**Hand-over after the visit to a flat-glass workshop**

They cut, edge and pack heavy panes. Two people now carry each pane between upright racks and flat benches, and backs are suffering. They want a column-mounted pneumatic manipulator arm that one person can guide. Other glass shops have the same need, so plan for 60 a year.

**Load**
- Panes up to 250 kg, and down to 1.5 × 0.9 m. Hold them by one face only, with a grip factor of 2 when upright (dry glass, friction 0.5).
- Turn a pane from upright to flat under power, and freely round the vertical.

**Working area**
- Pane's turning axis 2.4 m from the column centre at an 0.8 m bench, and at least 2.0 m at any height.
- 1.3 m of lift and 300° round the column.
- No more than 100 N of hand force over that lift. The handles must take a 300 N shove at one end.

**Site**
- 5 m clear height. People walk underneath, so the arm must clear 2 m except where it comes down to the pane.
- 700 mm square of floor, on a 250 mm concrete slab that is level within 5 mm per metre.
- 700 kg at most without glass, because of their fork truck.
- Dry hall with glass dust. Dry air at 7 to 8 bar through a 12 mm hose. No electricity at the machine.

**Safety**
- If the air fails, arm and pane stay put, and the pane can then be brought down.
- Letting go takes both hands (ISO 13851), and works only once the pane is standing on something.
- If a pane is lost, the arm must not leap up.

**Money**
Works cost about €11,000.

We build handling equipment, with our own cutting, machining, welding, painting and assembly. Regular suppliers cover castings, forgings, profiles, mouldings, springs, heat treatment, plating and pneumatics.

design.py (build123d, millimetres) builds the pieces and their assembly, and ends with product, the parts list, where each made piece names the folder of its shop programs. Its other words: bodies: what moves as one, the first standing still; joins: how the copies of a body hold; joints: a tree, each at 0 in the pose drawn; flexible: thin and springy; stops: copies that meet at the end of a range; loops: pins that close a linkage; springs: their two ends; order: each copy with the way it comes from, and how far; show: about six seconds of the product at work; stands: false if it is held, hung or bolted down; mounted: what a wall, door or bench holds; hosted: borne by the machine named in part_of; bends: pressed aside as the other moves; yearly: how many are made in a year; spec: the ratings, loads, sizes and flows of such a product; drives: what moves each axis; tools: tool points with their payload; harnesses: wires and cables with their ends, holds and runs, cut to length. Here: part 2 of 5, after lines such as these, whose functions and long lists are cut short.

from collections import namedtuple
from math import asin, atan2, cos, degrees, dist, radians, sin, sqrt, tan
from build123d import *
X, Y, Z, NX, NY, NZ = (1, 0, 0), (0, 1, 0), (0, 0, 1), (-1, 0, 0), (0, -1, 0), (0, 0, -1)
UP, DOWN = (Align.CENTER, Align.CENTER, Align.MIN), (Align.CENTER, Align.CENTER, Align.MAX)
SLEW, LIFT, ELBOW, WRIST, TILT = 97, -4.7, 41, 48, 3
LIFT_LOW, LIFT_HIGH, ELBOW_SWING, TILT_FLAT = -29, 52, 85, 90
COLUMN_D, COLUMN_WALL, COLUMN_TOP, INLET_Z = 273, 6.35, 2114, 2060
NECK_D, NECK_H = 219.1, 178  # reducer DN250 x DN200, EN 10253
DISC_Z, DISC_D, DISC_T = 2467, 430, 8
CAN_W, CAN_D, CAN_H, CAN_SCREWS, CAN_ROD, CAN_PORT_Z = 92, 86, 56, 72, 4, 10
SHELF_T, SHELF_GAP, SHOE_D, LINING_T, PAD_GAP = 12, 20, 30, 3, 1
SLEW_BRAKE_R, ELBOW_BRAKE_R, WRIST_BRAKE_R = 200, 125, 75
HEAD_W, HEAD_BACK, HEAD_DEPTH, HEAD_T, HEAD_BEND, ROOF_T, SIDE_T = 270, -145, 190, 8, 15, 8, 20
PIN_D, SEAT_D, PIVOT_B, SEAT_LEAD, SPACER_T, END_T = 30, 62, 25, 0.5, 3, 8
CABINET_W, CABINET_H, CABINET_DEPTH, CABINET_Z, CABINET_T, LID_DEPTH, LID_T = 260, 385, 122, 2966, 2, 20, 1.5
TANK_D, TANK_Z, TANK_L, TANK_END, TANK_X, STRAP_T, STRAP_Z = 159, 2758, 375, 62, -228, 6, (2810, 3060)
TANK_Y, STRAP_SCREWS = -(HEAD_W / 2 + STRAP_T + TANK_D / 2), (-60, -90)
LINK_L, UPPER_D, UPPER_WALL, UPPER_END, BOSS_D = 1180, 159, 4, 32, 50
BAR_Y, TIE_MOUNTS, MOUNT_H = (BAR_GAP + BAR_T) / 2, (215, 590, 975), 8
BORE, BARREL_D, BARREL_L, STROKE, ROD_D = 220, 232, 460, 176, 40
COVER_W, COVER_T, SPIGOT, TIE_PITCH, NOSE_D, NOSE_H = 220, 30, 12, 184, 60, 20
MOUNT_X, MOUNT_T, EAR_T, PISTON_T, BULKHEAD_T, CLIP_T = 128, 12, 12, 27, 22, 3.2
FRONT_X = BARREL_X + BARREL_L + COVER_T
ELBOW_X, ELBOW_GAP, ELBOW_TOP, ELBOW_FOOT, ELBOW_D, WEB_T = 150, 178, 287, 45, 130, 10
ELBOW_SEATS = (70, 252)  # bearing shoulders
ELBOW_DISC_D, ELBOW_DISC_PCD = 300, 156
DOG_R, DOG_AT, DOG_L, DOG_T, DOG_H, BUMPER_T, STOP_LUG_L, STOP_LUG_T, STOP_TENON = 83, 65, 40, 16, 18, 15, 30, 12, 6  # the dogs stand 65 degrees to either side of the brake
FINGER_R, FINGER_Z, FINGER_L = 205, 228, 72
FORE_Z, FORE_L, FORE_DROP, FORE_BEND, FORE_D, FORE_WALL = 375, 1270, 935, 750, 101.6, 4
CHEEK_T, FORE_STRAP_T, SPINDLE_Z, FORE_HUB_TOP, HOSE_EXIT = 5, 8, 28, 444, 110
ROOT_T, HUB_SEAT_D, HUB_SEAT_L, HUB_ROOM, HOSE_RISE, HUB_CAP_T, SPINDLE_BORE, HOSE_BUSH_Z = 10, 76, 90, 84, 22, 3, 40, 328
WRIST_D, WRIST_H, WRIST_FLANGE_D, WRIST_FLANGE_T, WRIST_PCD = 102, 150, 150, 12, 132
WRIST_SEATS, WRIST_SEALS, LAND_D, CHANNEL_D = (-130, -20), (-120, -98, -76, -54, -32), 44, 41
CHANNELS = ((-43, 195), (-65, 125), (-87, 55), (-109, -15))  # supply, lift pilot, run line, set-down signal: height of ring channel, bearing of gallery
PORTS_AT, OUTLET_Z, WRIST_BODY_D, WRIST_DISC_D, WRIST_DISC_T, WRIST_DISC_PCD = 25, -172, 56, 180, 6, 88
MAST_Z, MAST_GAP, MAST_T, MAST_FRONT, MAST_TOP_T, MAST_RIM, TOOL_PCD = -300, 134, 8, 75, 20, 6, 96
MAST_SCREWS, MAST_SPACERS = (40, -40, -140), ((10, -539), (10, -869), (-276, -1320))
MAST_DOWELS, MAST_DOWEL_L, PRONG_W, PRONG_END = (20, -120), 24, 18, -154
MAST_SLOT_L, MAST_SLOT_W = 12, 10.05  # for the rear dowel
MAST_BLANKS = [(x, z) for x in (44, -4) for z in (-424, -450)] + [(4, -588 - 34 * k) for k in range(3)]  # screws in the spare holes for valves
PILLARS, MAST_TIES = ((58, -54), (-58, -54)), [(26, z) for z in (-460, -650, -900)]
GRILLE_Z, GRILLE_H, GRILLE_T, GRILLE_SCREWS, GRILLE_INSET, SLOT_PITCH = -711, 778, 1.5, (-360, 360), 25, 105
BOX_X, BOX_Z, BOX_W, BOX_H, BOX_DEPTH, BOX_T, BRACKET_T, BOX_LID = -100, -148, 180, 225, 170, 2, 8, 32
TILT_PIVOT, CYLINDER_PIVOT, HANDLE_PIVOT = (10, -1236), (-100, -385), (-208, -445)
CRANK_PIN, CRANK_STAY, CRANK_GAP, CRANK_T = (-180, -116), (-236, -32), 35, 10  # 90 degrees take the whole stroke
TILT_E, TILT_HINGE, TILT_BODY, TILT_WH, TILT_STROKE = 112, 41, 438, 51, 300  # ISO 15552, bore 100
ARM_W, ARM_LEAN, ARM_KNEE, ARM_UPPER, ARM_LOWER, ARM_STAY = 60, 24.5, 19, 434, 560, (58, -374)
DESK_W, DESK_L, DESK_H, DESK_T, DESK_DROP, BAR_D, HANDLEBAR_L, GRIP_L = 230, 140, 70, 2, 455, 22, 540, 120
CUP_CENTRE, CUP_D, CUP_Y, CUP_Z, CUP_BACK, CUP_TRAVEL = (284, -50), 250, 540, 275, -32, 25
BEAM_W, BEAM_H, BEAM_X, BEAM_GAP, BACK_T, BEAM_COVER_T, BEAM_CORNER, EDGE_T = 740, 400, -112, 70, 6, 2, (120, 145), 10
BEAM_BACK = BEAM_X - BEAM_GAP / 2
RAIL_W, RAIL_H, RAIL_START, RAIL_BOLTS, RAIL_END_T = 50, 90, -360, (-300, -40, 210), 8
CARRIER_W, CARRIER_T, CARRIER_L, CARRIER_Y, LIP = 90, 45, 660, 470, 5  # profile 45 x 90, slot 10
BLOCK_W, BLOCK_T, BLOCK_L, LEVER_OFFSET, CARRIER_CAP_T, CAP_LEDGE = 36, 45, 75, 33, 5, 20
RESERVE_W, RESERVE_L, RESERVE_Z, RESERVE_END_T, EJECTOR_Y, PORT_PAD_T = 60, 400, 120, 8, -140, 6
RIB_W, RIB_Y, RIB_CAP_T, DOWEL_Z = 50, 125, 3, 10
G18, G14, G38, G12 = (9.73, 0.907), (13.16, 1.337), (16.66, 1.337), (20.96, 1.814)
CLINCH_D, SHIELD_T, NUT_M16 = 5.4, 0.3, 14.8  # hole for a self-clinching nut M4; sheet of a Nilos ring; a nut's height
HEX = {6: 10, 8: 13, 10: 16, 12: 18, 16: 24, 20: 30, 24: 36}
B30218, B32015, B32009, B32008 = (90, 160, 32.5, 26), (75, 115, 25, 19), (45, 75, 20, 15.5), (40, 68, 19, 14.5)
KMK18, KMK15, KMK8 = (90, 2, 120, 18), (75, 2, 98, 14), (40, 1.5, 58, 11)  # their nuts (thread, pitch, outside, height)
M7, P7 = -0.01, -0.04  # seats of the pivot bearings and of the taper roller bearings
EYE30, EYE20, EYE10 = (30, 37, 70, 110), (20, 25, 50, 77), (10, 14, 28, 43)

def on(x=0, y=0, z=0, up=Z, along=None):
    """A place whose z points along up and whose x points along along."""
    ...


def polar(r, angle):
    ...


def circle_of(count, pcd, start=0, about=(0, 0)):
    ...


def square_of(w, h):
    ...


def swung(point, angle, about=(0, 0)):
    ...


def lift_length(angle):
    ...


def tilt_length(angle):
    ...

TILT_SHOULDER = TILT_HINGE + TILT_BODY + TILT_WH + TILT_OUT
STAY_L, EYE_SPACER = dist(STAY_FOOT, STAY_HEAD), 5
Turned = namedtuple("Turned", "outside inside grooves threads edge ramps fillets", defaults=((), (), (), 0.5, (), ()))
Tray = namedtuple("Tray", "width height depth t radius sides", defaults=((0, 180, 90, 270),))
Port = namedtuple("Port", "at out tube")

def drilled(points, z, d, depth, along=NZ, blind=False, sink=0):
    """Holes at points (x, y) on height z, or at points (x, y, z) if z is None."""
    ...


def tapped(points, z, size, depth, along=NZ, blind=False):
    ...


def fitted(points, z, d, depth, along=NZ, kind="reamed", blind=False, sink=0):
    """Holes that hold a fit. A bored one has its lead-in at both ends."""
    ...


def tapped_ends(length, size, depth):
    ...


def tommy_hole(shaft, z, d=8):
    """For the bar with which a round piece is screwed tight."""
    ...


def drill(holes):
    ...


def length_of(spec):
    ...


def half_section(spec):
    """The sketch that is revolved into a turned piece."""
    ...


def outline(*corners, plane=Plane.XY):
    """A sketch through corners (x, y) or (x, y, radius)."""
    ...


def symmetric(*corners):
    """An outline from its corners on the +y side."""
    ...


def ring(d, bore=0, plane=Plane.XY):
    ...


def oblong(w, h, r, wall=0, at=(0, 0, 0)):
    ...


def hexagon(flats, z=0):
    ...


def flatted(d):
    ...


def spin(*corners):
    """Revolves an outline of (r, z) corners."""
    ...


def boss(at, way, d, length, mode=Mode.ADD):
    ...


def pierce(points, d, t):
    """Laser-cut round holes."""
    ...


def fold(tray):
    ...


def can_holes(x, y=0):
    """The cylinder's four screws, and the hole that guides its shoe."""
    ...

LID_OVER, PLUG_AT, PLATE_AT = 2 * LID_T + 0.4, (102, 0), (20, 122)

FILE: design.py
ELBOW_DISC_SCREWS = circle_of(4, ELBOW_DISC_PCD, 45)
ELBOW_WEB_HOLES = tapped(ELBOW_DISC_SCREWS, WEB_T, 8, WEB_T)


def make_elbow_web():
    with BuildPart() as part:
        extrude(symmetric((-77, ELBOW_GAP / 2), (ELBOW_GAP / 2, ELBOW_GAP / 2, 85)), WEB_T)
        pierce([(0, 0)], ELBOW_D + 0.4, WEB_T)
        drill(ELBOW_WEB_HOLES)
    return part.part


def make_elbow_rib():
    with BuildPart() as part:
        extrude(symmetric((-85, ELBOW_GAP / 2), (-12, ELBOW_GAP / 2), (20, 78), (20, 40)), SIDE_T)
        pierce([(0, 0)], ELBOW_D + 0.4, SIDE_T)
    return part.part


ELBOW_HOUSING = Turned([(ELBOW_D, ELBOW_TOP - ELBOW_FOOT)],
                       [(B32015[1] + P7, ELBOW_SEATS[0] - ELBOW_FOOT), (104, ELBOW_SEATS[1] - ELBOW_SEATS[0]), (B32015[1] + P7, ELBOW_TOP - ELBOW_SEATS[1])], edge=1)
ELBOW_HOUSING_HOLES = tapped([(ELBOW_D / 2, 0)], FINGER_Z - ELBOW_FOOT, 10, 14, NX)


def make_elbow_housing():
    with BuildPart() as part:
        revolve(half_section(ELBOW_HOUSING), Axis.Z)
        drill(ELBOW_HOUSING_HOLES)
    return part.part


ELBOW_DISC_HOLES = drilled(ELBOW_DISC_SCREWS, DISC_T, 9, DISC_T, sink=17.92)


def make_elbow_disc():
    with BuildPart() as part:
        extrude(ring(ELBOW_DISC_D, 112), DISC_T)
        with Locations((DOG_R, 0)):
            Box(STOP_LUG_L + 0.2, STOP_LUG_T + 0.2, DISC_T, align=UP, mode=Mode.SUBTRACT)
        drill(ELBOW_DISC_HOLES)
    return part.part


def make_stop_pin():
    # Stands in the disc's slot and is welded from below
    with BuildPart() as part:
        Box(STOP_LUG_L, STOP_LUG_T, STOP_TENON + BUMPER_T, align=UP)
    return part.part


def make_elbow_bumper():
    # Rubber sheet, 90 Shore A: the laden forearm at 0.5 m/s presses a flank in by 10 mm, with 10 kN
    with BuildPart() as part:
        inner, outer = (swung((DOG_R + s * DOG_L / 2, -DOG_T / 2), 180 - ELBOW_SWING - DOG_AT) for s in (-1, 1))
        extrude(symmetric((DOG_R - DOG_L / 2 - 1, 10), (*inner, 2), (*outer, 2), (DOG_R + DOG_L / 2 + 3, 18, 20)), BUMPER_T)
        with Locations((DOG_R, 0)):
            Box(STOP_LUG_L - 0.6, STOP_LUG_T - 0.6, BUMPER_T, align=UP, mode=Mode.SUBTRACT)
    return part.part


FINGER_ROOT, FINGER_BEND, FINGER_UP = ELBOW_D / 2 - 12, 15, 55


def make_finger_arm():
    with BuildPart() as part:
        with BuildLine(Plane.XZ) as path:
            FilletPolyline((FINGER_ROOT, 0), (FINGER_R, 0), (FINGER_R, FINGER_UP), radius=FINGER_BEND)
        sweep(ring(10, plane=Plane.YZ.offset(FINGER_ROOT)), path.line)
    return part.part


# ---------------------------------------------------------------- Forearm

# The forearm is welded to a hub of S355, which is then ground out. The spindle is shrunk in and never welded; 5.6 kN m bend it by 150 MPa.
ELBOW_COLLAR, HUB_FOOT, BRAKE_HOSE_Z = ELBOW_SEATS[1] + B32015[2], 302, 412
HUB_CAP_SCREWS = circle_of(4, 93, 45)
FOREARM_HUB = Turned([(90, HUB_FOOT - ELBOW_COLLAR), (FORE_D, FORE_HUB_TOP - HUB_FOOT)], [(HUB_SEAT_D, HUB_SEAT_L), (HUB_ROOM, FORE_HUB_TOP - ELBOW_COLLAR - HUB_SEAT_L)], edge=1)
FOREARM_HUB_HOLES = (drilled([(FORE_D / 2, 0)], FORE_Z + HOSE_RISE - ELBOW_COLLAR, 36, 16, NX) + drilled([(-FORE_D / 2, 0)], BRAKE_HOSE_Z - ELBOW_COLLAR, 14, 11, X)
                     + tapped(HUB_CAP_SCREWS, FORE_HUB_TOP - ELBOW_COLLAR, 4, 7, blind=True))


def make_forearm_hub():
    with BuildPart() as part:
        revolve(half_section(FOREARM_HUB), Axis.Z)
        drill(FOREARM_HUB_HOLES)
    return part.part


ELBOW_THREAD, ELBOW_RELIEF = 18, 4  # both end under the lower cone
ELBOW_SPINDLE = Turned([(B32015[0], ELBOW_COLLAR + 3 - SPINDLE_Z), (HUB_SEAT_D + 0.08, HUB_SEAT_L - 3), (HUB_ROOM - 1, 5)],
                       [(SPINDLE_BORE, ELBOW_COLLAR + HUB_SEAT_L + 5 - SPINDLE_Z)], [(72, ELBOW_THREAD, ELBOW_RELIEF)], [(*KMK15[:2], 0, ELBOW_THREAD)], 1)


def make_elbow_spindle():
    with BuildPart() as part:
        revolve(half_section(ELBOW_SPINDLE), Axis.Z)
    return part.part


def make_hub_cap():
    with BuildPart() as part:
        extrude(ring(FORE_D + 2), HUB_CAP_T)
        pierce(HUB_CAP_SCREWS, 4.5, HUB_CAP_T)
    return part.part


FORE_START, FORE_END = FORE_D / 2 + ROOT_T, FORE_DROP - WRIST_FLANGE_T
FOREARM_TUBE_HOLES = drilled([(FORE_L, FORE_D / 2)], HOSE_EXIT - FORE_DROP, 35, 12, NY)


def make_forearm_tube():
    with BuildPart() as part:
        with BuildLine(Plane.XZ) as path:
            FilletPolyline((FORE_START, 0), (FORE_L, 0), (FORE_L, -FORE_END), radius=FORE_BEND)
        sweep(ring(FORE_D, FORE_D - 2 * FORE_WALL, Plane.YZ.offset(FORE_START)), path.line)
        drill(FOREARM_TUBE_HOLES)
    return part.part


def make_root_plate():
    with BuildPart() as part:
        extrude(oblong(FORE_D, FORE_D, 3), ROOT_T)
        pierce([(HOSE_RISE, 0)], 38, ROOT_T)
    return part.part


def make_forearm_cheek():
    with BuildPart() as part:
        extrude(symmetric((0, 55), (390, 62, 80), (505, 12, 10)), CHEEK_T)
    return part.part


def make_forearm_strap():
    # Its hollow end is bevelled and welded through to the hub, under a fillet of 8 mm: 60 MPa. The bevel is not drawn
    with BuildPart() as part:
        extrude(symmetric((20, FORE_D / 2), (380, FORE_D / 2), (470, 10, 8)), FORE_STRAP_T)
        pierce([(0, 0)], FORE_D, FORE_STRAP_T)
    return part.part


ELBOW_SHELF_HOLES = can_holes(-ELBOW_BRAKE_R)


def make_elbow_shelf():
    with BuildPart() as part:
        # Its two ears carry the stop dogs
        extrude(symmetric((-11, 53), (-28, 106, 8), (-62, 92, 8), (-72, CAN_W / 2 + 1, 15), (-ELBOW_BRAKE_R - CAN_W / 2 - 1, CAN_W / 2 + 1, 11)), SHELF_T)
        pierce([(0, 0)], FORE_D, SHELF_T)
        drill(ELBOW_SHELF_HOLES)
    return part.part


def make_stop_dog():
    with BuildPart() as part:
        Box(DOG_L, DOG_T, DOG_H, align=UP)
    return part.part


WRIST_SCREWS = circle_of(6, WRIST_PCD)
FOREARM_FLANGE_HOLES = drilled(WRIST_SCREWS, WRIST_FLANGE_T, 9, WRIST_FLANGE_T)


def make_forearm_flange():
    with BuildPart() as part:
        extrude(ring(WRIST_FLANGE_D, 80), WRIST_FLANGE_T)
        drill(FOREARM_FLANGE_HOLES)
    return part.part


# ---------------------------------------------------------------- Wrist

WRIST_DISC_SCREWS = circle_of(4, WRIST_DISC_PCD, 45)
# The seals lie in the housing. The spindle steps down toward its top, so that they meet only its land and the sloped lips of its channels.
WRIST_HOUSING = Turned([(WRIST_D, WRIST_H - 14), (WRIST_FLANGE_D, 14)],
                       [(B32009[1] + P7, WRIST_H + WRIST_SEATS[0]), (68, 3), (LAND_D + 0.2, WRIST_SEATS[1] - WRIST_SEATS[0] - 6), (61, 3), (B32008[1] + P7, -WRIST_SEATS[1])],
                       [(LAND_D + 5.2, WRIST_H + z - 2, 4) for z in WRIST_SEALS], edge=1)
PORT_XY, PORT_IN = polar(WRIST_D / 2, PORTS_AT), (*polar(-1, PORTS_AT), 0)
WRIST_HOUSING_HOLES = (tapped(WRIST_SCREWS, WRIST_H, 8, 14) + tapped(WRIST_DISC_SCREWS, 0, 6, 13, Z, True)
                       + [h for z, _ in CHANNELS for h in tapped([PORT_XY], WRIST_H + z, G18, 9, PORT_IN, True) + drilled([PORT_XY], WRIST_H + z, 6, 30, PORT_IN)])


def make_wrist_housing():
    with BuildPart() as part:
        revolve(half_section(WRIST_HOUSING), Axis.Z)
        drill(WRIST_HOUSING_HOLES)
    return part.part


WRIST_NUT_Z, LAND_Z = WRIST_SEATS[1] + B32008[2], (WRIST_SEATS[0] + 1, WRIST_SEATS[1] - 2)
WRIST_L = WRIST_NUT_Z + 12 - MAST_Z
RING_CHANNELS = [(CHANNEL_D, z - MAST_Z - 4, 8) for z, _ in CHANNELS]
WRIST_SPINDLE = Turned([(120, 15), (WRIST_BODY_D, -MAST_Z - WRIST_H - 15), (B32009[0] - 0.02, WRIST_H + LAND_Z[0]), (LAND_D, LAND_Z[1] - LAND_Z[0]), (B32008[0], WRIST_L + MAST_Z - LAND_Z[1])],
                       grooves=RING_CHANNELS + [(37.7, WRIST_L - 16, 3)], threads=[(*KMK8[:2], WRIST_L - 13, WRIST_L)], edge=1, ramps=RING_CHANNELS)
GALLERY_R, GALLERY_THREAD, WRIST_POCKET = 12, (12, 1.5), (40, 112)  # the pocket's diameter and depth


def gallery(z, bearing):
    """From the pocket in the spindle's foot, where a sealed plug shuts it, past its outlet up to a ring channel."""
    inward, centre, outlet, floor = (*polar(-1, bearing), 0), [polar(GALLERY_R, bearing)], [polar(WRIST_BODY_D / 2, bearing)], WRIST_POCKET[1]
    return (drilled(centre, floor, 10.5, z - MAST_Z - floor + 1, Z, True) + tapped(centre, floor, GALLERY_THREAD, 10, Z, True)
            + drilled([polar(CHANNEL_D / 2, bearing)], z - MAST_Z, 5, CHANNEL_D / 2 - GALLERY_R, inward, True)
            + tapped(outlet, OUTLET_Z - MAST_Z, G18, 7, inward, True) + drilled(outlet, OUTLET_Z - MAST_Z, 5, WRIST_BODY_D / 2 - GALLERY_R, inward, True))


WRIST_SPINDLE_HOLES = drilled(circle_of(6, TOOL_PCD, 30), 0, 11, 15, Z) + [h for channel in CHANNELS for h in gallery(*channel)]


def make_wrist_spindle():
    with BuildPart() as part:
        revolve(half_section(WRIST_SPINDLE), Axis.Z)
        boss((0, 0, 0), Z, *WRIST_POCKET, Mode.SUBTRACT)
        drill(WRIST_SPINDLE_HOLES)
    return part.part


WRIST_DISC_HOLES = drilled(WRIST_DISC_SCREWS, WRIST_DISC_T, 6.6, WRIST_DISC_T, sink=13.44)


def make_wrist_disc():
    with BuildPart() as part:
        extrude(ring(WRIST_DISC_D, 60), WRIST_DISC_T)
        drill(WRIST_DISC_HOLES)
    return part.part


WRIST_SHELF_Z = -WRIST_H - WRIST_DISC_T - SHELF_GAP - SHELF_T
WRIST_SHELF_HOLES = can_holes(0, -WRIST_BRAKE_R) + drilled(PILLARS, SHELF_T, 9, SHELF_T)


def make_wrist_shelf():
    with BuildPart() as part:
        near, far = CAN_W / 2 - WRIST_BRAKE_R, -CAN_W / 2 - WRIST_BRAKE_R
        extrude(outline((-70, near, 15), (-70, -66, 8), (-46, far, 10), (46, far, 10), (70, -66, 8), (70, near, 15)), SHELF_T)
        drill(WRIST_SHELF_HOLES)
    return part.part


BRAKE_PILLAR = Turned([(18, WRIST_SHELF_Z - MAST_Z)])
BRAKE_PILLAR_HOLES = tapped_ends(length_of(BRAKE_PILLAR), 8, 17)


def make_brake_pillar():
    with BuildPart() as part:
        revolve(half_section(BRAKE_PILLAR), Axis.Z)
        drill(BRAKE_PILLAR_HOLES)
    return part.part


# ---------------------------------------------------------------- Mast

GRILLE_BOLTS = [(MAST_FRONT - GRILLE_INSET, GRILLE_Z + z) for z in GRILLE_SCREWS]
# Tool and pane hang on four dowels, 4.2 kN on each of the front ones; the screws clamp the plates to the mast's top
MAST_BOLTS, MAST_PEGS = ([(x, MAST_Z - MAST_TOP_T / 2) for x in row] for row in (MAST_SCREWS, MAST_DOWELS))
# The front dowel locates the plate; the rear one bears on the flanks of a slot that points to it
FRONT_PEG, REAR_PEG = MAST_PEGS
MAST_PLATE_HOLES = (fitted([TILT_PIVOT], MAST_T, PIN_D, MAST_T) + fitted([CYLINDER_PIVOT, HANDLE_PIVOT], MAST_T, 20, MAST_T) + fitted([FRONT_PEG], MAST_T, 10.02, MAST_T)
                    + tapped(MAST_TIES + MAST_BLANKS, MAST_T, 4, MAST_T))


def make_mast_plate():
    with BuildPart() as part:
        extrude(outline((MAST_FRONT, MAST_Z + MAST_RIM), (-165, MAST_Z + MAST_RIM, 15), (-240, -445, 40), (-215, -503, 40), (-128, -572), (-30, -672, 80), (-12, -770, 200), (-28, -885, 120),
                        (-88, -958, 100), (-200, -1003, 120), (-275, -1090, 120), (-300, -1200, 200), (-300, -1348, 30), (MAST_FRONT, -1348, 60)), MAST_T)
        extrude(outline((-70, -440, 12), (-120, -434, 20), (-150, -472, 20), (-135, -520, 20), (-72, -555, 12)), MAST_T, mode=Mode.SUBTRACT)
        extrude(outline((-80, -1038, 15), (-160, -1040, 50), (-225, -1108, 80), (-250, -1207, 100), (-248, -1289, 25), (-80, -1289, 15)), MAST_T, mode=Mode.SUBTRACT)
        pierce(MAST_BOLTS, 10.5, MAST_T)
        pierce([*MAST_SPACERS, *GRILLE_BOLTS], 8.5, MAST_T)
        drill(MAST_PLATE_HOLES)
        with BuildSketch(), Locations(REAR_PEG):
            SlotOverall(MAST_SLOT_L, MAST_SLOT_W)
        extrude(amount=MAST_T, mode=Mode.SUBTRACT)
    return part.part


MAST_TOP_BACK, BRACKET_SCREWS = BOX_X + BRACKET_T, (-30, 10)
MAST_TOP_HOLES = (tapped(circle_of(6, TOOL_PCD, 30), MAST_TOP_T, 10, MAST_TOP_T) + drilled(PILLARS, MAST_TOP_T, 9, MAST_TOP_T)
                  + tapped([(MAST_TOP_BACK, y) for y in BRACKET_SCREWS], MAST_TOP_T / 2, 8, 17, X, True)
                  + [h for s in (1, -1) for x in MAST_SCREWS for h in tapped([(x, s * MAST_GAP / 2)], MAST_TOP_T / 2, 10, 20 if x > MAST_TOP_BACK else PRONG_W, (0, -s, 0), x > MAST_TOP_BACK)]
                  + [h for s in (1, -1) for x in MAST_DOWELS for h in fitted([(x, s * MAST_GAP / 2)], MAST_TOP_T / 2, 9.98, PRONG_W, (0, -s, 0), blind=x > MAST_TOP_BACK)])


def make_mast_top():
    with BuildPart() as part:
        side = MAST_GAP / 2
        extrude(symmetric((MAST_TOP_BACK, side - PRONG_W, 3), (PRONG_END, side - PRONG_W, 4), (PRONG_END, side), (MAST_FRONT, side)), MAST_TOP_T)
        pierce([(0, 0)], 60, MAST_TOP_T)  # lightening hole
        drill(MAST_TOP_HOLES)
    return part.part


MAST_SPACER = Turned([(16, MAST_GAP)])
MAST_SPACER_HOLES = tapped_ends(MAST_GAP, 8, 15)


def make_mast_spacer():
    with BuildPart() as part:
        revolve(half_section(MAST_SPACER), Axis.Z)
        drill(MAST_SPACER_HOLES)
    return part.part


MAST_GRILLE = Tray(MAST_GAP, GRILLE_H, 40, GRILLE_T, 1.5, (0, 180))


def make_mast_grille():
    with BuildPart() as part:
        fold(MAST_GRILLE)
        for k in range(7):
            extrude(oblong(MAST_GAP - 18, 20, 3, at=(0, GRILLE_H / 2 - 44 - k * SLOT_PITCH, 0)), GRILLE_T, mode=Mode.SUBTRACT)
        for y in GRILLE_SCREWS:
            boss((-MAST_GAP / 2, y, GRILLE_INSET), X, 9, MAST_GAP, Mode.SUBTRACT)
    return part.part


BOX_SCREWS, DOME_AT = square_of(140, 180), (0, BOX_H / 2, 75)
BOX_BRACKET_HOLES = tapped(BOX_SCREWS, BRACKET_T, 6, BRACKET_T)


def make_box_bracket():
    with BuildPart() as part:
        foot = MAST_Z - MAST_TOP_T - BOX_Z - 4
        extrude(outline((-96, 104, 4), (-96, -104, 4), (-25, -104, 8), (-25, foot, 4), (45, foot, 4), (45, -104, 8), (85, -104, 4), (85, -76, 4),
                        (-66, -76, 8), (-66, 76, 8), (85, 76, 4), (85, 104, 4)), BRACKET_T)
        pierce([(-y, MAST_Z - MAST_TOP_T / 2 - BOX_Z) for y in BRACKET_SCREWS], 9, BRACKET_T)
        drill(BOX_BRACKET_HOLES)
    return part.part


VALVE_BOX = Tray(BOX_W - 2 * BOX_T, BOX_H, BOX_DEPTH, BOX_T, 2, (90, 270))


def make_valve_box():
    with BuildPart() as part:
        fold(VALVE_BOX)
        pierce(BOX_SCREWS, 6.6, BOX_T)
        boss(DOME_AT, NY, 22.4, BOX_T, Mode.SUBTRACT)
        extrude(on(0, -BOX_H / 2, 70, Y) * oblong(150, 100, 20), BOX_T, mode=Mode.SUBTRACT)  # hose entry
    return part.part


BOX_NUTS = [(BOX_DEPTH - 15, y) for y in (70, -70)]


def make_box_side():
    with BuildPart() as part:
        extrude(symmetric((0, BOX_H / 2, 2 * BOX_T), (BOX_DEPTH, BOX_H / 2)), BOX_T)
        pierce(BOX_NUTS, CLINCH_D, BOX_T)
    return part.part


BOX_COVER = Tray(BOX_W + LID_OVER, BOX_H + LID_OVER, BOX_LID, LID_T, 1.5)


def make_box_cover():
    with BuildPart() as part:
        fold(BOX_COVER)
        for z, y in BOX_NUTS:
            boss((-BOX_W, y, BOX_DEPTH + 3 - z), X, 4.5, 2 * BOX_W, Mode.SUBTRACT)
    return part.part


# ---------------------------------------------------------------- Tilt

HINGE_SLEEVE = Turned([(28, MAST_GAP / 2 - 30.2)], [(20.2, MAST_GAP / 2 - 30.2)])


def make_hinge_sleeve():
    with BuildPart() as part:
        revolve(half_section(HINGE_SLEEVE), Axis.Z)
    return part.part


EXTENSION_L = tilt_length(TILT) - EYE20[3] - TILT_SHOULDER
ROD_EXTENSION = Turned([(30, EXTENSION_L), (20, 28)], grooves=[(17.7, EXTENSION_L, 3)], threads=[(20, 1.5, EXTENSION_L + 3, EXTENSION_L + 28)], edge=1)
ROD_EXTENSION_HOLES = tapped([(0, 0)], 0, 20, 43, Z, True)


def make_rod_extension():
    with BuildPart() as part:
        revolve(half_section(ROD_EXTENSION), Axis.Z)
        drill(ROD_EXTENSION_HOLES)
    return part.part


EYE_COLLAR = Turned([(26, EYE_SPACER)], [(20.2, EYE_SPACER)], edge=0.3)


def make_eye_collar():
    with BuildPart() as part:
        revolve(half_section(EYE_COLLAR), Axis.Z)
    return part.part


STAY_COLLAR = Turned([(15, EYE_SPACER)], [(10.2, EYE_SPACER)], edge=0.3)


def make_stay_collar():
    with BuildPart() as part:
        revolve(half_section(STAY_COLLAR), Axis.Z)
    return part.part


CRANK_PLATE_HOLES = fitted([CRANK_PIN], CRANK_T, 20, CRANK_T) + tapped([CRANK_STAY], CRANK_T, 10, CRANK_T)


def make_crank_plate():
    with BuildPart() as part:
        foot = CUP_CENTRE[0] + BEAM_BACK - BACK_T
        extrude(outline((foot, -178), (foot, 78), (-30, 42, 40), (-90, -50, 25), (-150, -50, 20), (-180, -20, 25), (-254, -14, 15), (-254, -55, 15), (-198, -152, 30), (0, -105, 100)), CRANK_T)
        extrude(outline((45, -95, 15), (105, -126, 15), (105, 42, 15), (45, 28, 15)), CRANK_T, mode=Mode.SUBTRACT)
        pierce([(0, 0)], BOSS_D + 0.3, CRANK_T)
        drill(CRANK_PLATE_HOLES)
    return part.part


CRANK_TUBE_L = MAST_GAP - 6.4
CRANK_TUBE = Turned([(BOSS_D, CRANK_TUBE_L)], [(36, CRANK_TUBE_L)])


def make_crank_tube():
    with BuildPart() as part:
        revolve(half_section(CRANK_TUBE), Axis.Z)
    return part.part


TILT_BUSH = Turned([(36.08, 27), (48, 3)], [(PIN_D + 0.1, 30)])


def make_tilt_bush():
    with BuildPart() as part:
        revolve(half_section(TILT_BUSH), Axis.Z)
    return part.part


# ---------------------------------------------------------------- Cup beam: its plates are drawn with x across and y up


def beam_outline():
    x, y, (dx, dy) = BEAM_W / 2, BEAM_H / 2, BEAM_CORNER
    half = [(x, -y, 10), (x, y - dy, 20), (x - dx, y)]
    return outline(*half, *[(-c[0], -c[1], *c[2:]) for c in half])


END_COVER_Z, END_COVER_SCREWS, BEAM_HOSE_HOLE = -70, (80, -80), (-52, 50)
END_BOLTS = [(BEAM_W / 2 - 20, END_COVER_Z + z) for z in END_COVER_SCREWS]
BEAM_PLATE_HOLES = tapped([(s * y, s * z) for s in (1, -1) for y, z in END_BOLTS], BACK_T, 6, BACK_T)

def make_beam_plate():
    with BuildPart() as part:
        extrude(beam_outline(), BACK_T)
        pierce([BEAM_HOSE_HOLE], 32, BACK_T)
        for s in (1, -1):
            extrude(oblong(155, 140, 30, at=(s * 237.5, 0, 0)), BACK_T, mode=Mode.SUBTRACT)  # service windows
        drill(BEAM_PLATE_HOLES)
    return part.part


RIB_L = BEAM_H - 2 * RIB_CAP_T


def make_beam_rib():
    # Takes the twist that the two rails put into the plate under a flat pane
    with BuildPart() as part:
        extrude(oblong(RIB_W, RIB_W, 4, 2), RIB_L)
    return part.part


def make_rib_cap():
    with BuildPart() as part:
        extrude(oblong(RIB_W - 1, RIB_W - 1, 4), RIB_CAP_T)
        pierce([(0, 0)], 5, RIB_CAP_T)  # vent
    return part.part


COVER_POSTS, COVER_NUTS = circle_of(4, 110, 20), ((-112, 50), (112, -50))


def make_beam_cover():
    with BuildPart() as part:
        extrude(beam_outline(), BEAM_COVER_T)
        pierce(COVER_POSTS, 7, BEAM_COVER_T)
        pierce(COVER_NUTS, CLINCH_D, BEAM_COVER_T)
        pierce([(0, 0)], 12, BEAM_COVER_T)
    return part.part


BEAM_EDGE_HOLES = tapped([(0, EDGE_T / 2, y + BEAM_W / 2) for y in RAIL_BOLTS], None, 10, EDGE_T, NY)


def make_beam_edge():
    with BuildPart() as part:
        Box(BEAM_GAP, EDGE_T, BEAM_W - BEAM_CORNER[0], align=UP)
        drill(BEAM_EDGE_HOLES)
    return part.part


BEAM_HUB = Turned([(30, BEAM_GAP)])
BEAM_HUB_HOLES = tapped([(0, 0)], BEAM_GAP, 10, 20, blind=True)


def make_beam_hub():
    with BuildPart() as part:
        revolve(half_section(BEAM_HUB), Axis.Z)
        drill(BEAM_HUB_HOLES)
    return part.part


COVER_POST = Turned([(14, BEAM_GAP)])
COVER_POST_HOLES = tapped([(0, 0)], BEAM_GAP, 6, 12, blind=True)


def make_cover_post():
    with BuildPart() as part:
        revolve(half_section(COVER_POST), Axis.Z)
        drill(COVER_POST_HOLES)
    return part.part


PORT_PAD_HOLES = tapped([(0, 0)], PORT_PAD_T, G18, PORT_PAD_T)


def make_port_pad():
    with BuildPart() as part:
        extrude(ring(24), PORT_PAD_T)
        drill(PORT_PAD_HOLES)
    return part.part


VACUUM_RESERVE_HOLES = drilled([(0, RESERVE_W / 2, RESERVE_L / 2 + s * EJECTOR_Y) for s in (1, -1)], None, 11, 3, NY)


def make_vacuum_reserve():
    with BuildPart() as part:
        extrude(oblong(RESERVE_W, RESERVE_W, 6, 3), RESERVE_L)
        drill(VACUUM_RESERVE_HOLES)
    return part.part


RESERVE_END_HOLES = tapped([(0, 0)], RESERVE_END_T, G14, RESERVE_END_T)


def make_reserve_end():
    with BuildPart() as part:
        extrude(oblong(RESERVE_W - 2, RESERVE_W - 2, 5), RESERVE_END_T)
        drill(RESERVE_END_HOLES)
    return part.part


END_COVER = Tray(BEAM_GAP - 2, 230, 30, 1.5, 1.5, (0,))


def make_end_cover():
    with BuildPart() as part:
        fold(END_COVER)
        for y in (50, -50):
            extrude(oblong(52, 26, 3, at=(-2, y, 0)), END_COVER.t, mode=Mode.SUBTRACT)
        for y in END_COVER_SCREWS:
            boss((END_COVER.width / 2, y, 18), NX, 6.6, END_COVER.t, Mode.SUBTRACT)
    return part.part


RAIL_WALL = 3


def make_rail_sleeve():
    # Keeps the bolt from crushing the rail
    with BuildPart() as part:
        extrude(ring(18, 11), RAIL_H)
    return part.part


CUP_RAIL_HOLES = drilled([(0, RAIL_H / 2, y - RAIL_START) for y in RAIL_BOLTS], None, 18.3, RAIL_H, NY)


def make_cup_rail():
    with BuildPart() as part:
        extrude(oblong(RAIL_W, RAIL_H, 6, RAIL_WALL), CARRIER_Y - RAIL_END_T - RAIL_START)
        drill(CUP_RAIL_HOLES)
    return part.part


RAIL_END_SCREWS = square_of(CARRIER_T, 130)


def make_rail_end():
    with BuildPart() as part:
        extrude(oblong(CARRIER_W, 160, 8), RAIL_END_T)
        pierce(RAIL_END_SCREWS, 9, RAIL_END_T)
    return part.part


def carrier_section():
    """Outline and voids of the slotted profile."""
    slot = [(-5.1, 0), (-5.1, LIP), (-10, LIP), (-10, 9), (-6, 13.5), (6, 13.5), (10, 9), (10, LIP), (5.1, LIP), (5.1, 0)]
    w, t, rim = CARRIER_W / 2, CARRIER_T / 2, []
    for turn, half, out, slots in ((0, w, t, (-t, t)), (90, t, w, (0,)), (180, w, t, (-t, t)), (270, t, w, (0,))):
        side = [(1.5 - half, 0), *[(c + u, v) for c in slots for u, v in slot], (half - 1.5, 0)]
        rim += [swung((u, v - out), turn) for u, v in side]
    middle = [(s * x, s * y) for s in (1, -1) for x, y in ((10.5, -20.5), (10.5, -12), (13, -7), (13, 7), (10.5, 12), (10.5, 20.5))]
    corners = [circle_of(4, 11, 45, p) for p in square_of(CARRIER_W - 12.5, CARRIER_T - 12.5)]
    return rim, [middle, *corners, circle_of(8, 11, 22.5, (t, 0)), circle_of(8, 11, 22.5, (-t, 0))]


CARRIER_CORES = [(s * CARRIER_T / 2, 0) for s in (1, -1)]
CUP_CARRIER_HOLES = tapped(CARRIER_CORES, CARRIER_L, 12, 24, blind=True) + tapped(CARRIER_CORES, 0, 12, 24, Z, True)


def make_cup_carrier():
    with BuildPart() as part:
        rim, voids = carrier_section()
        extrude(outline(*rim), CARRIER_L)
        for void in voids:
            extrude(outline(*void), CARRIER_L, mode=Mode.SUBTRACT)
        drill(CUP_CARRIER_HOLES)
    return part.part


def make_carrier_cap():
    # Shuts the slots; the lower stem blocks stand on its ledge, so an upright pane doesn't hang on the clamping levers
    with BuildPart() as part:
        extrude(oblong(CARRIER_W, CARRIER_T + CAP_LEDGE, 3, at=(0, CAP_LEDGE / 2, 0)), CARRIER_CAP_T)
        pierce(CARRIER_CORES, 12.5, CARRIER_CAP_T)
    return part.part


STEM_IN_BLOCK = (CUP_Y - CARRIER_Y - CARRIER_T - BLOCK_T / 2, 20)
STEM_BLOCK_HOLES = (fitted([(BLOCK_W / 2, *STEM_IN_BLOCK)], None, 20, BLOCK_W, NX) + drilled([(0, BLOCK_T / 2)], STEM_IN_BLOCK[1] + LEVER_OFFSET, 8.5, BLOCK_T, NY)
                    + fitted([(0, -BLOCK_T / 2)], DOWEL_Z, 9.98, 12, Y, blind=True))  # the dowel runs in the carrier's slot


def make_stem_block():
    with BuildPart() as part:
        extrude(oblong(BLOCK_W, BLOCK_T, 4), BLOCK_L)
        drill(STEM_BLOCK_HOLES)
    return part.part


BLOCK_FRONT, BLOCK_BACK = (BEAM_X + s * (CARRIER_T + BLOCK_W) / 2 for s in (1, -1))
SPRING_L, SPRING_D, SPRING_WIRE, STEM_TAIL = CUP_BACK - BLOCK_FRONT, 28, 2, 20
STEM_NECK = STEM_TAIL + CUP_BACK - BLOCK_BACK
CUP_STEM = Turned([(12, STEM_TAIL), (19.9, BLOCK_FRONT - BLOCK_BACK + CUP_TRAVEL), (23, SPRING_L - CUP_TRAVEL), (16, 20)],
                  grooves=[(9.4, STEM_TAIL - 5, 3), (13, STEM_NECK, 4)], threads=[(12, 1.75, 0, STEM_TAIL - 5), (16, 2, STEM_NECK + 4, STEM_NECK + 20)])
CUP_STEM_HOLES = tommy_hole(23, STEM_NECK - 7, 5)


def make_cup_stem():
    with BuildPart() as part:
        revolve(half_section(CUP_STEM), Axis.Z)
        drill(CUP_STEM_HOLES)
    return part.part


def make_stem_spring():
    with BuildPart() as part:
        extrude(ring(SPRING_D, SPRING_D - 2 * SPRING_WIRE), SPRING_L)
    return part.part


# ---------------------------------------------------------------- Handle

ARM_MITRE, ARM_TOP = ARM_KNEE / 2, 24
ARM_TIE_Z, THREADING_Z = 8, -388
UPPER_HANDLE_ARM_HOLES = (drilled([(0, ARM_W / 2)], 0, 21, ARM_W, NY) + drilled([(-ARM_W / 2, 0)], THREADING_Z, 30, 2, X)
                          + drilled([(-ARM_W / 2, y) for y in (8, -8)], ARM_TIE_Z, 5, 2, X))


def make_upper_handle_arm():
    with BuildPart() as part:
        extrude(oblong(ARM_W, ARM_W, 4, 2, (0, 0, ARM_TOP)), -ARM_UPPER - ARM_W)
        split(bisect_by=Plane(Pos(0, 0, -ARM_UPPER) * Rot(0, -ARM_MITRE, 0)))
        drill(UPPER_HANDLE_ARM_HOLES)
    return part.part


DESK_BOLTS, DESK_SLEEVE_L = (16, 46), 59


def make_desk_sleeve():
    # Takes the bolt's force past the arm's outer wall
    with BuildPart() as part:
        extrude(ring(12, 9), DESK_SLEEVE_L)
    return part.part


LOWER_HANDLE_ARM_HOLES = [h for s, d in ((1, 12.2), (-1, 9)) for h in drilled([(s * ARM_W / 2, 0, -DESK_DROP - z) for z in DESK_BOLTS], None, d, 2, (-s, 0, 0))]


def make_lower_handle_arm():
    with BuildPart() as part:
        extrude(oblong(ARM_W, ARM_W, 4, 2, (0, 0, -ARM_LOWER)), ARM_LOWER + ARM_W)
        split(bisect_by=Plane(Rot(0, ARM_MITRE, 0)), keep=Keep.BOTTOM)
        drill(LOWER_HANDLE_ARM_HOLES)
    return part.part


HANDLE_BOSS_L = (MAST_GAP - ARM_W) / 2 - 0.5
HANDLE_BOSS = Turned([(34, HANDLE_BOSS_L)], [(23, HANDLE_BOSS_L)])


def make_handle_boss():
    with BuildPart() as part:
        revolve(half_section(HANDLE_BOSS), Axis.Z)
    return part.part


STAY_LUG_HOLES = tapped([(ARM_STAY[0], 0)], CRANK_T, 10, CRANK_T)


def make_stay_lug():
    with BuildPart() as part:
        extrude(symmetric((ARM_W / 2, 32), (ARM_STAY[0] + 18, 16, 14)), CRANK_T)
        drill(STAY_LUG_HOLES)
    return part.part


# The desk is drawn upside down: its top is z = 0
CONTROLS = {"Tilt lever": [(22, 36)], "Park lever": [(22, -36)], "Trim regulator": [(-16, 0)], "Vacuum gauge": [(28, 82), (28, -82)]}
HANDLEBAR_AT = (-52, 42)
BUTTON_AT = (-14, 36)  # x, z: one release button in each side wall, under a thumb; their faces are 270 apart, in collars (ISO 13851)
CONTROL_DESK = Tray(DESK_L, DESK_W, DESK_H, DESK_T, 2)


def make_control_desk():
    with BuildPart() as part:
        fold(CONTROL_DESK)
        pierce([p for points in CONTROLS.values() for p in points], 22.4, DESK_T)
        boss((HANDLEBAR_AT[0], -DESK_W / 2, HANDLEBAR_AT[1]), Y, BAR_D + 0.3, DESK_W, Mode.SUBTRACT)
        boss((BUTTON_AT[0], -DESK_W / 2, BUTTON_AT[1]), Y, 22.4, DESK_W, Mode.SUBTRACT)
        for z in DESK_BOLTS:
            boss((DESK_L / 2, 0, z), NX, 9, DESK_T, Mode.SUBTRACT)
    return part.part


DESK_PLATE_T = 6


def make_desk_plate():
    # Ties the desk's sides to its bolts
    with BuildPart() as part:
        extrude(symmetric((6, DESK_W / 2 - DESK_T), (DESK_H - 4, DESK_W / 2 - DESK_T)), DESK_PLATE_T)
        pierce([(z, 0) for z in DESK_BOLTS], 9, DESK_PLATE_T)
    return part.part


def make_handlebar():
    with BuildPart() as part:
        extrude(ring(BAR_D, BAR_D - 4), HANDLEBAR_L)
    return part.part


STAY_BODY = STAY_L - 2 * EYE10[3]
HANDLE_STAY = Turned([(10, 16), (14, STAY_BODY), (10, 16)], grooves=[(7.7, 13, 3), (7.7, STAY_BODY + 16, 3)], threads=[(10, 1.5, 0, 13), (10, 1.5, STAY_BODY + 19, STAY_BODY + 32)])


def make_handle_stay():
    with BuildPart() as part:
        revolve(half_section(HANDLE_STAY), Axis.Z)
    return part.part


# ---------------------------------------------------------------- Sizes and ports of bought units

BELLOWS_X, CUP_PORT_R, MODULE_H, TILT_ROD_L, M22 = FRONT_X + 4, 70, 62, TILT_STROKE + 140, (22, 1)
BELLOWS_L = lift_length(LIFT) - 68 - BELLOWS_X
TILT_PORTS = (TILT_HINGE + 24, TILT_HINGE + TILT_BODY - 24)
TILTER_NAME = "ISO 15552 air cylinder 100 x 300 with swivel flange, 5500 N at 7 bar"
CAN_NAME = "short-stroke brake cylinder 80 x 5, applied by its spring with 2300 N, lifted by air at 5.5 bar"
DESK_LINES = ("feed", "left", "right", "up", "down", "park", "trim", "gauge0", "gauge1")
FUSE_OUTLET, RELAY_EXHAUST, WHISTLE_AT = (35, 0, 20), (-34.9, 0, 32), (-50, -5, 124)


def elbow_port(tube):
    return {"tube": Port((tube + 16, 0, tube / 2 + 11), X, tube)}


def twin_ports(depth, tube):
    return {"in": Port((8, 0, -depth - 13), NZ, tube), "out": Port((-8, 0, -depth - 13), NZ, tube)}


PORTS = {
    "Inlet fitting": {"tube": Port((0, 0, 19), Z, 12), "inside": Port((0, 0, -30), NZ, 12)},
    "Fitting 12": {"tube": Port((0, 0, 19), Z, 12)},
    "Fitting 8": {"tube": Port((0, 0, 19), Z, 8)},
    "Quick exhaust": {"tube": Port((46, 0, 14), X, 6)},
    "Cup elbow": elbow_port(8), "Elbow 8": elbow_port(8), "Elbow 6": elbow_port(6), "Elbow 4": elbow_port(4),
    "Flow control": {"tube": Port((24, 0, 15), X, 8), "tap": Port((0, -23, 15), NY, 4), "pilot": Port((0, -23, 33), NY, 4)},
    "Long elbow": {"tube": Port((38, 0, 16), X, 4)},
    "Rotary union": {"tube": Port((0, 0, -75), NZ, 12)},
    "Tank valve": {"in": Port((32, 0, 105), (0.96, 0, 0.28), 12), "out": Port((32, 0, 47), X, 12)},
    "Blocking valve": {"tube": Port((0, 0, 58), Z, 16), "pilot": Port((28, 0, 20), X, 4)},
    "Set-down valve": {"in": Port((14, 8, 61), Z, 4), "out": Port((14, -8, 61), Z, 4), "onward": Port((-35, 0, 40), NX, 4)},
    "Filter regulator": {"in": Port((42, 32, 32), Y, 12)},
    "Branch block": {"arm": Port((0, -44, 48), NY, 8), "trim": Port((0, 44, 32), Y, 6)},
    "Lift relay": {"out": Port((0, -44, 50), NY, 16), "empty": Port((20, 28, 74), Y, 6), "loaded": Port((22, -28, 74), NY, 6)},
    "Empty regulator": twin_ports(50, 6), "Trim regulator": twin_ports(50, 4), "Park lever": twin_ports(28, 4),
    "Release button": {"in": Port((26, 6, -18), X, 4), "out": Port((26, -6, -18), X, 4)},
    "Tilt lever": {name: Port((*at, -41), NZ, 4) for name, at in zip(("in", "out", "back"), circle_of(3, 16))},
    "Brake tee": {**twin_ports(10, 6), "lock": Port((0, -11, -23), NZ, 4), "slew": Port((0, 0, 25), Z, 6)},
    "Vacuum gauge": {"out": Port((0, 0, -60), NZ, 4)},
    "Ejector": {"tube": Port((35, 0, 21), X, 6)},
    "Desk manifold": {k: Port((14 * k - 35, 41, 8), Y, 4) for k in range(6)},
    "Valve island": {
        "supply": Port((-60, -33, 40), NY, 8), "pilot": Port((-60, -33, 60), NY, 6), "brake": Port((-60, -33, 80), NY, 6), "wrist": Port((60, -33, 45), NY, 6),
        "raise": Port((-12, -33, 40), NY, 8), "lower": Port((12, -33, 40), NY, 8), "blow0": Port((-12, -33, 58), NY, 6), "blow1": Port((12, -33, 58), NY, 6),
        "sense0": Port((-12, -33, 74), NY, 4), "sense1": Port((12, -33, 74), NY, 4), "dome": Port((66, 23, 118), Y, 4), "landed": Port((-62, -33, 96), NY, 4),
        **{name: Port((12 * k - 48, -33, 105), NY, 4) for k, name in enumerate(DESK_LINES)}},
}


# ---------------------------------------------------------------- Standard fasteners


def shank(d, length):
    spin((0, 0), (0, -length), (d / 2 - 0.6, -length), (d / 2, 0.6 - length), (d / 2, 0))


def hex_head(flats, height, z=0):
    corner, edge = flats / sqrt(3), 0.062 * flats
    with BuildPart(mode=Mode.PRIVATE) as head:
        spin((0, z), (flats / 2 - 0.1, z), (corner + 0.1, z + edge), (corner + 0.1, z + height - edge), (flats / 2 - 0.1, z + height), (0, z + height))
        extrude(hexagon(flats, z), height, mode=Mode.INTERSECT)
    add(head.part)


def make_cap_screw(d, length):
    with BuildPart() as part:
        shank(d, length)
        Cylinder({6: 10, 8: 13, 10: 16, 16: 24}[d] / 2, d, align=UP)
        chamfer(part.edges().sort_by(Axis.Z)[-1], d / 12)
        extrude(hexagon({6: 5, 8: 6, 10: 8, 16: 14}[d], d), -0.55 * d, mode=Mode.SUBTRACT)
    return part.part


def make_bolt(d, length):
    with BuildPart() as part:
        shank(d, length)
        hex_head(HEX[d], {8: 5.3, 10: 6.4, 12: 7.5, 16: 10}[d])
    return part.part


def make_button_screw(d, length):
    r, h, key = {4: (3.8, 2.2, 2.5), 6: (5.25, 3.3, 4), 8: (7, 4.4, 5), 10: (8.75, 5.5, 6), 12: (10.5, 6.6, 8)}[d]
    with BuildPart() as part:
        shank(d, length)
        spin((0, 0), (r, 0), (r, 0.2 * h), (0.8 * r, 0.7 * h, h), (0.45 * r, h), (0, h))
        extrude(hexagon(key, h), -0.6 * h, mode=Mode.SUBTRACT)
    return part.part


def make_sunk_screw(d, length):
    with BuildPart() as part:
        shank(d, length)
        Cone(d / 2, 1.12 * d, 0.62 * d, align=DOWN)
        extrude(hexagon({6: 4, 8: 5, 10: 6}[d]), -0.44 * d, mode=Mode.SUBTRACT)
    return part.part


def make_stud(d, length, key=0):
    with BuildPart() as part:
        shank(d, length)
        if key:
            extrude(hexagon(key), -0.39 * d, mode=Mode.SUBTRACT)
    return part.part


def make_nut(d, height, flats=0):
    with BuildPart() as part:
        hex_head(flats or HEX[d], height)
        Hole(d / 2)
    return part.part


def make_ring(bore, d, height):
    with BuildPart() as part:
        extrude(ring(d, bore), height)
    return part.part


def make_dowel(d, length, thread=0):
    with BuildPart() as part:
        Cylinder(d / 2, length, align=UP)
        chamfer(part.edges().filter_by(GeomType.CIRCLE), 1)
        if thread:
            boss((0, 0, length), NZ, thread, 1.2 * thread, Mode.SUBTRACT)
    return part.part


def make_o_ring(bore, cord):
    with BuildPart() as part:
        Torus((bore + cord) / 2, cord / 2)
    return part.part


def nut_threads(size):
    d, pitch, outside, height = size
    return female((d, pitch), 0, height), female(6, (outside / 2, 0, height / 2), (d / 2, 0, height / 2))


def make_lock_nut(size):
    d, _, outside, height = size
    with BuildPart() as part:
        spin((d / 2, 0), (outside / 2 - 4, 0), (outside / 2, 2.5), (outside / 2, height), (d / 2, height))
        with PolarLocations(outside / 2, 4, 45):
            Box(6, outside / 11, height, align=UP, mode=Mode.SUBTRACT)
        boss((0, 0, height / 2), X, 6, outside, Mode.SUBTRACT)
    return part.part


def make_nyloc_nut_m12():
    with BuildPart() as part:
        hex_head(HEX[12], 10.8)
        spin((0, 10.8), (8.45, 10.8), (8.45, 13.2), (7.2, 14.4), (0, 14.4))
        Hole(6)
    return part.part


def make_clinch_nut():
    with BuildPart() as part:
        spin((2, -0.9), (CLINCH_D / 2, -0.9), (CLINCH_D / 2, 0), (3.95, 0), (3.95, 2), (2, 2))
    return part.part


def make_slot_nut():
    with BuildPart() as part:
        extrude(outline((-9, 0), (-9, -3.5), (-5.5, -7.5), (5.5, -7.5), (9, -3.5), (9, 0), plane=Plane.XZ), 11, both=True)
        Hole(4)
    return part.part


# ---------------------------------------------------------------- Bearings and seals


def raceway(size, z):
    bore, outside, _, _ = size
    return outside / 2 - 0.17 * (outside - bore) + z * tan(radians(14))


def make_taper_cup(size):
    _, outside, _, width = size
    with BuildPart() as part:
        spin((raceway(size, 0), 0), (outside / 2, 0, 1.5), (outside / 2, width), (raceway(size, width), width))
    return part.part


def make_taper_cone(size):
    """The inner ring with its band of rollers."""
    bore, outside, height, width = size
    rib = bore / 2 + 0.2 * (outside - bore)
    with BuildPart() as part:
        spin((bore / 2, 1.5), (raceway(size, 1.5) - 0.04, 1.5), (raceway(size, width) - 0.04, width), (rib, width + 1.5), (rib, height), (bore / 2, height, 1.5))
    return part.part


def make_shaft_seal(bore, outside, height):
    r, rim = bore / 2, outside / 2
    with BuildPart() as part:
        spin((rim, 0), (rim, height), (r + 2, height), (r, 3), (r + 1.5, 1), (r + 4, 1), (r + 4, height - 2.5), (rim - 2.5, height - 2.5), (rim - 2.5, 0))
    return part.part


def make_rod_end(size):
    """The eye's axis is z and its shank points to -x."""
    bore, width, head, reach = size
    with BuildPart() as part:
        Cylinder(head / 2, 0.7 * width)
        with Locations((-head / 2, 0, 0)):
            Box(head / 2, bore, 0.6 * width)
        boss((-reach, 0, 0), X, bore + 6, reach - 0.6 * head)
        boss((-reach, 0, 0), X, 1.25 * bore + 6.5, 0.45 * reach)
        Sphere(0.8 * bore + 1.54, mode=Mode.SUBTRACT)
        boss((-reach, 0, 0), X, bore, 0.42 * reach, Mode.SUBTRACT)
    return part.part


def make_rod_end_ball(size):
    bore, width, _, _ = size
    with BuildPart() as part:
        Sphere(0.8 * bore + 1.5)
        Box(2 * bore, 2 * bore, width, mode=Mode.INTERSECT)
        Hole(bore / 2)
    return part.part


def eye_thread(size):
    return female(size[0], (-size[3], 0, 0), (-0.58 * size[3], 0, 0))


def make_grease_shield():
    with BuildPart() as part:
        r, rim, deep = B32015[0] / 2, B32015[1] / 2 - 1.5, B32015[2] - B32015[3] - 0.2
        spin((r, 0), (r + 10, 0), (rim, -deep), (rim + 0.2, SHIELD_T - deep), (r + 10.1, SHIELD_T), (r, SHIELD_T))
    return part.part


def make_bulkhead_circlip():
    with BuildPart() as part:
        Torus(BORE / 2, CLIP_T / 2)
        Box(16, BORE, 2 * CLIP_T, align=(Align.CENTER, Align.MIN, Align.CENTER), mode=Mode.SUBTRACT)
    return part.part


def make_piston_seal():
    with BuildPart() as part:
        r = BORE / 2
        spin((r - 7.2, 0), (r - 5.2, 0), (r - 3.5, 4), (r - 1.6, 0), (r + 0.4, 0), (r - 0.4, 7), (r - 7, 7))
    return part.part


def make_rod_seal():
    with BuildPart() as part:
        spin((19.6, 7), (21.2, 7), (22.5, 3), (23.7, 7), (25.3, 7), (25, 0), (20.2, 0))
    return part.part


def make_bellows():
    with BuildPart() as part:
        folds, cuff = 14, 16
        pitch = (BELLOWS_L - 2 * cuff - 10) / folds
        wave = [(38 if k % 2 else NOSE_D / 2 + 0.8, cuff + k * pitch / 2) for k in range(2 * folds + 1)]
        skin = [(NOSE_D / 2 + 0.8, 0), *wave, (22.9, BELLOWS_L - cuff), (22.9, BELLOWS_L)]  # both cuffs are stretched on
        spin(*skin, *[(r - 1.5, z) for r, z in skin[::-1]])
    return part.part


# ---------------------------------------------------------------- Bought pipe fittings and rubber parts


def make_column_reducer():
    with BuildPart() as part:
        skin = [(COLUMN_D / 2, 0), (COLUMN_D / 2, 35, 150), (NECK_D / 2, NECK_H - 52, 60), (NECK_D / 2, NECK_H)]
        spin(*skin, *[(c[0] - COLUMN_WALL, *c[1:]) for c in skin[::-1]])
    return part.part


def make_air_tank():
    """With a socket in each dished end, and its two brackets."""
    with BuildPart() as part:
        r = TANK_D / 2
        end = [(r, 40, 34), (16, 50), (16, TANK_END), (G12[0] / 2, TANK_END), (G12[0] / 2, 46), (r - 4, 36.5, 30)]
        spin(*[(c[0], TANK_L + c[1], *c[2:]) for c in end], *[(c[0], -c[1], *c[2:]) for c in end[::-1]])
        for z in STRAP_Z:
            extrude(on(0, r + STRAP_T, z - TANK_Z, NY) * symmetric((-20, 20, 5), (-44 - TANK_X, 20, 5)), STRAP_T)
            with Locations((0, r - 1, z - TANK_Z)):
                Box(30, 2, 30)
            for x in STRAP_SCREWS:
                boss((x - TANK_X, r, z - TANK_Z), Y, 9, STRAP_T, Mode.SUBTRACT)
    return part.part


def make_centre_finger():
    with BuildPart() as part:
        spin((4.8, 0), (10, 0), (10, FINGER_L, 6), (0, FINGER_L), (0, FINGER_UP - 18), (4.8, FINGER_UP - 18))
    return part.part


def make_grip():
    with BuildPart() as part:
        spin((BAR_D / 2 - 0.4, 0), (20, 0), (20, 5), (16, 8), (17, GRIP_L, 6), (0, GRIP_L), (0, GRIP_L - 4), (BAR_D / 2 - 0.4, GRIP_L - 4))
    return part.part


def make_tie_mount():
    with BuildPart() as part:
        extrude(oblong(22, 16, 3), MOUNT_H)
        boss((0, 0, 2), Z, 9, MOUNT_H, Mode.SUBTRACT)
        with Locations((0, 0, 5.5)):
            Box(6, 16, 2, mode=Mode.SUBTRACT)
        Hole(2.2)
    return part.part


def make_grommet(hole, bore, t):
    with BuildPart() as part:
        lip = hole / 2 + 1.5
        spin((bore / 2, -3), (hole / 2 - 0.5, -3), (lip, 0), (hole / 2, 0), (hole / 2, t), (lip + 1.5, t), (lip + 1.5, t + 3, 2), (bore / 2, t + 3))
    return part.part


def make_arm_plug():
    with BuildPart() as part:
        extrude(oblong(ARM_W, ARM_W, 4), 3)
        extrude(oblong(ARM_W - 2.8, ARM_W - 2.8, 3.5, 2.5), -14)
        boss((0, 0, 0), NZ, 22, 12)
        Hole(7.7)
    return part.part


def make_hose_bush():
    # Grips the hoses at the top of the elbow spindle, so that they twist over its whole bore
    with BuildPart() as part:
        r = SPINDLE_BORE / 2 + 1.5
        spin((8, 0, 3), (r, 0, 2), (r, 14, 2), (8, 14, 3))
    return part.part


def make_rail_plug():
    with BuildPart() as part:
        extrude(oblong(RAIL_W, RAIL_H, 6), 3)
        extrude(oblong(RAIL_W - 4.8, RAIL_H - 4.8, 3.6, 2.5), -14)
    return part.part


def make_knee_pad():
    with BuildPart() as part:
        extrude(oblong(48, 80, 10), 6)
        fillet(part.edges().group_by(Axis.Z)[-1], 3)
        Cylinder(15.5, 4, align=DOWN)
    return part.part


def make_hole_plug(t):
    with BuildPart() as part:
        spin((0, 2.5), (11, 1.5, 1), (11, 0), (8.9, 0), (8.9, -t), (9.4, -t - 0.3), (8.6, -6), (8, -6), (8, 0), (0, 0))
        with PolarLocations(9, 4):
            Box(4, 4, 6, align=DOWN, mode=Mode.SUBTRACT)
    return part.part


def make_clamping_lever():
    with BuildPart() as part:
        shank(8, 57)
        spin((0, 0), (8, 0), (8, 8), (11, 9), (10, 32, 3), (0, 32))
        extrude(outline((0, 16), (78, 40, 3), (76, 50, 3), (0, 30), plane=Plane.XZ), 6, both=True)
    return part.part


def make_star_knob():
    with BuildPart() as part:
        boss((0, 0, 12), Z, 50, 12)
        with PolarLocations(29, 5):
            Cylinder(11, 24, align=UP, mode=Mode.SUBTRACT)
        Cylinder(9, 12, align=UP)
        extrude(flatted(6), 10, mode=Mode.SUBTRACT)
    return part.part


def make_cup_lip():
    with BuildPart() as part:
        r = CUP_D / 2
        spin((r, 0), (r, -2.5), (r - 16, -12), (r - 16, -22, 3), (22, -22), (22, -8), (7, -8), (7, -5), (50, -5), (52, -7), (78, -7), (80, -5), (88, -5), (90, -7), (r - 17, -7), (r - 4, 0))
        boss((CUP_PORT_R, 0, 0), NZ, 14, 22, Mode.SUBTRACT)
    return part.part


def make_cup_plate():
    with BuildPart() as part:
        spin((8, CUP_BACK), (90, CUP_BACK), (102, -26), (102, -22), (22, -22), (22, -8), (7, -8), (7, -5.5), (0, -5.5), (0, CUP_BACK + 21), (8, CUP_BACK + 21))
        extrude(hexagon(5, -5.5), -3, mode=Mode.SUBTRACT)
        boss((CUP_PORT_R, 0, CUP_BACK), Z, G14[0], 10, Mode.SUBTRACT)
    return part.part


# ---------------------------------------------------------------- Bought cylinders


def make_brake_cylinder():
    with BuildPart() as part:
        Cylinder(CAN_D / 2, CAN_H, align=UP)
        extrude(oblong(CAN_W, CAN_W, 10), 18)
        extrude(oblong(CAN_W, CAN_W, 10, at=(0, 0, CAN_H)), -8)
        pierce([(0, 0)], 20.1, 30)
        pierce(square_of(CAN_SCREWS, CAN_SCREWS), 8.5, CAN_H)
        boss((0, CAN_W / 2, CAN_PORT_Z), NY, G18[0], 8, Mode.SUBTRACT)
    return part.part


def make_brake_cylinder_rod():
    with BuildPart() as part:
        spin((6, -CAN_ROD), (10, -CAN_ROD), (10, 30), (0, 30), (0, 16), (6, 16))
    return part.part
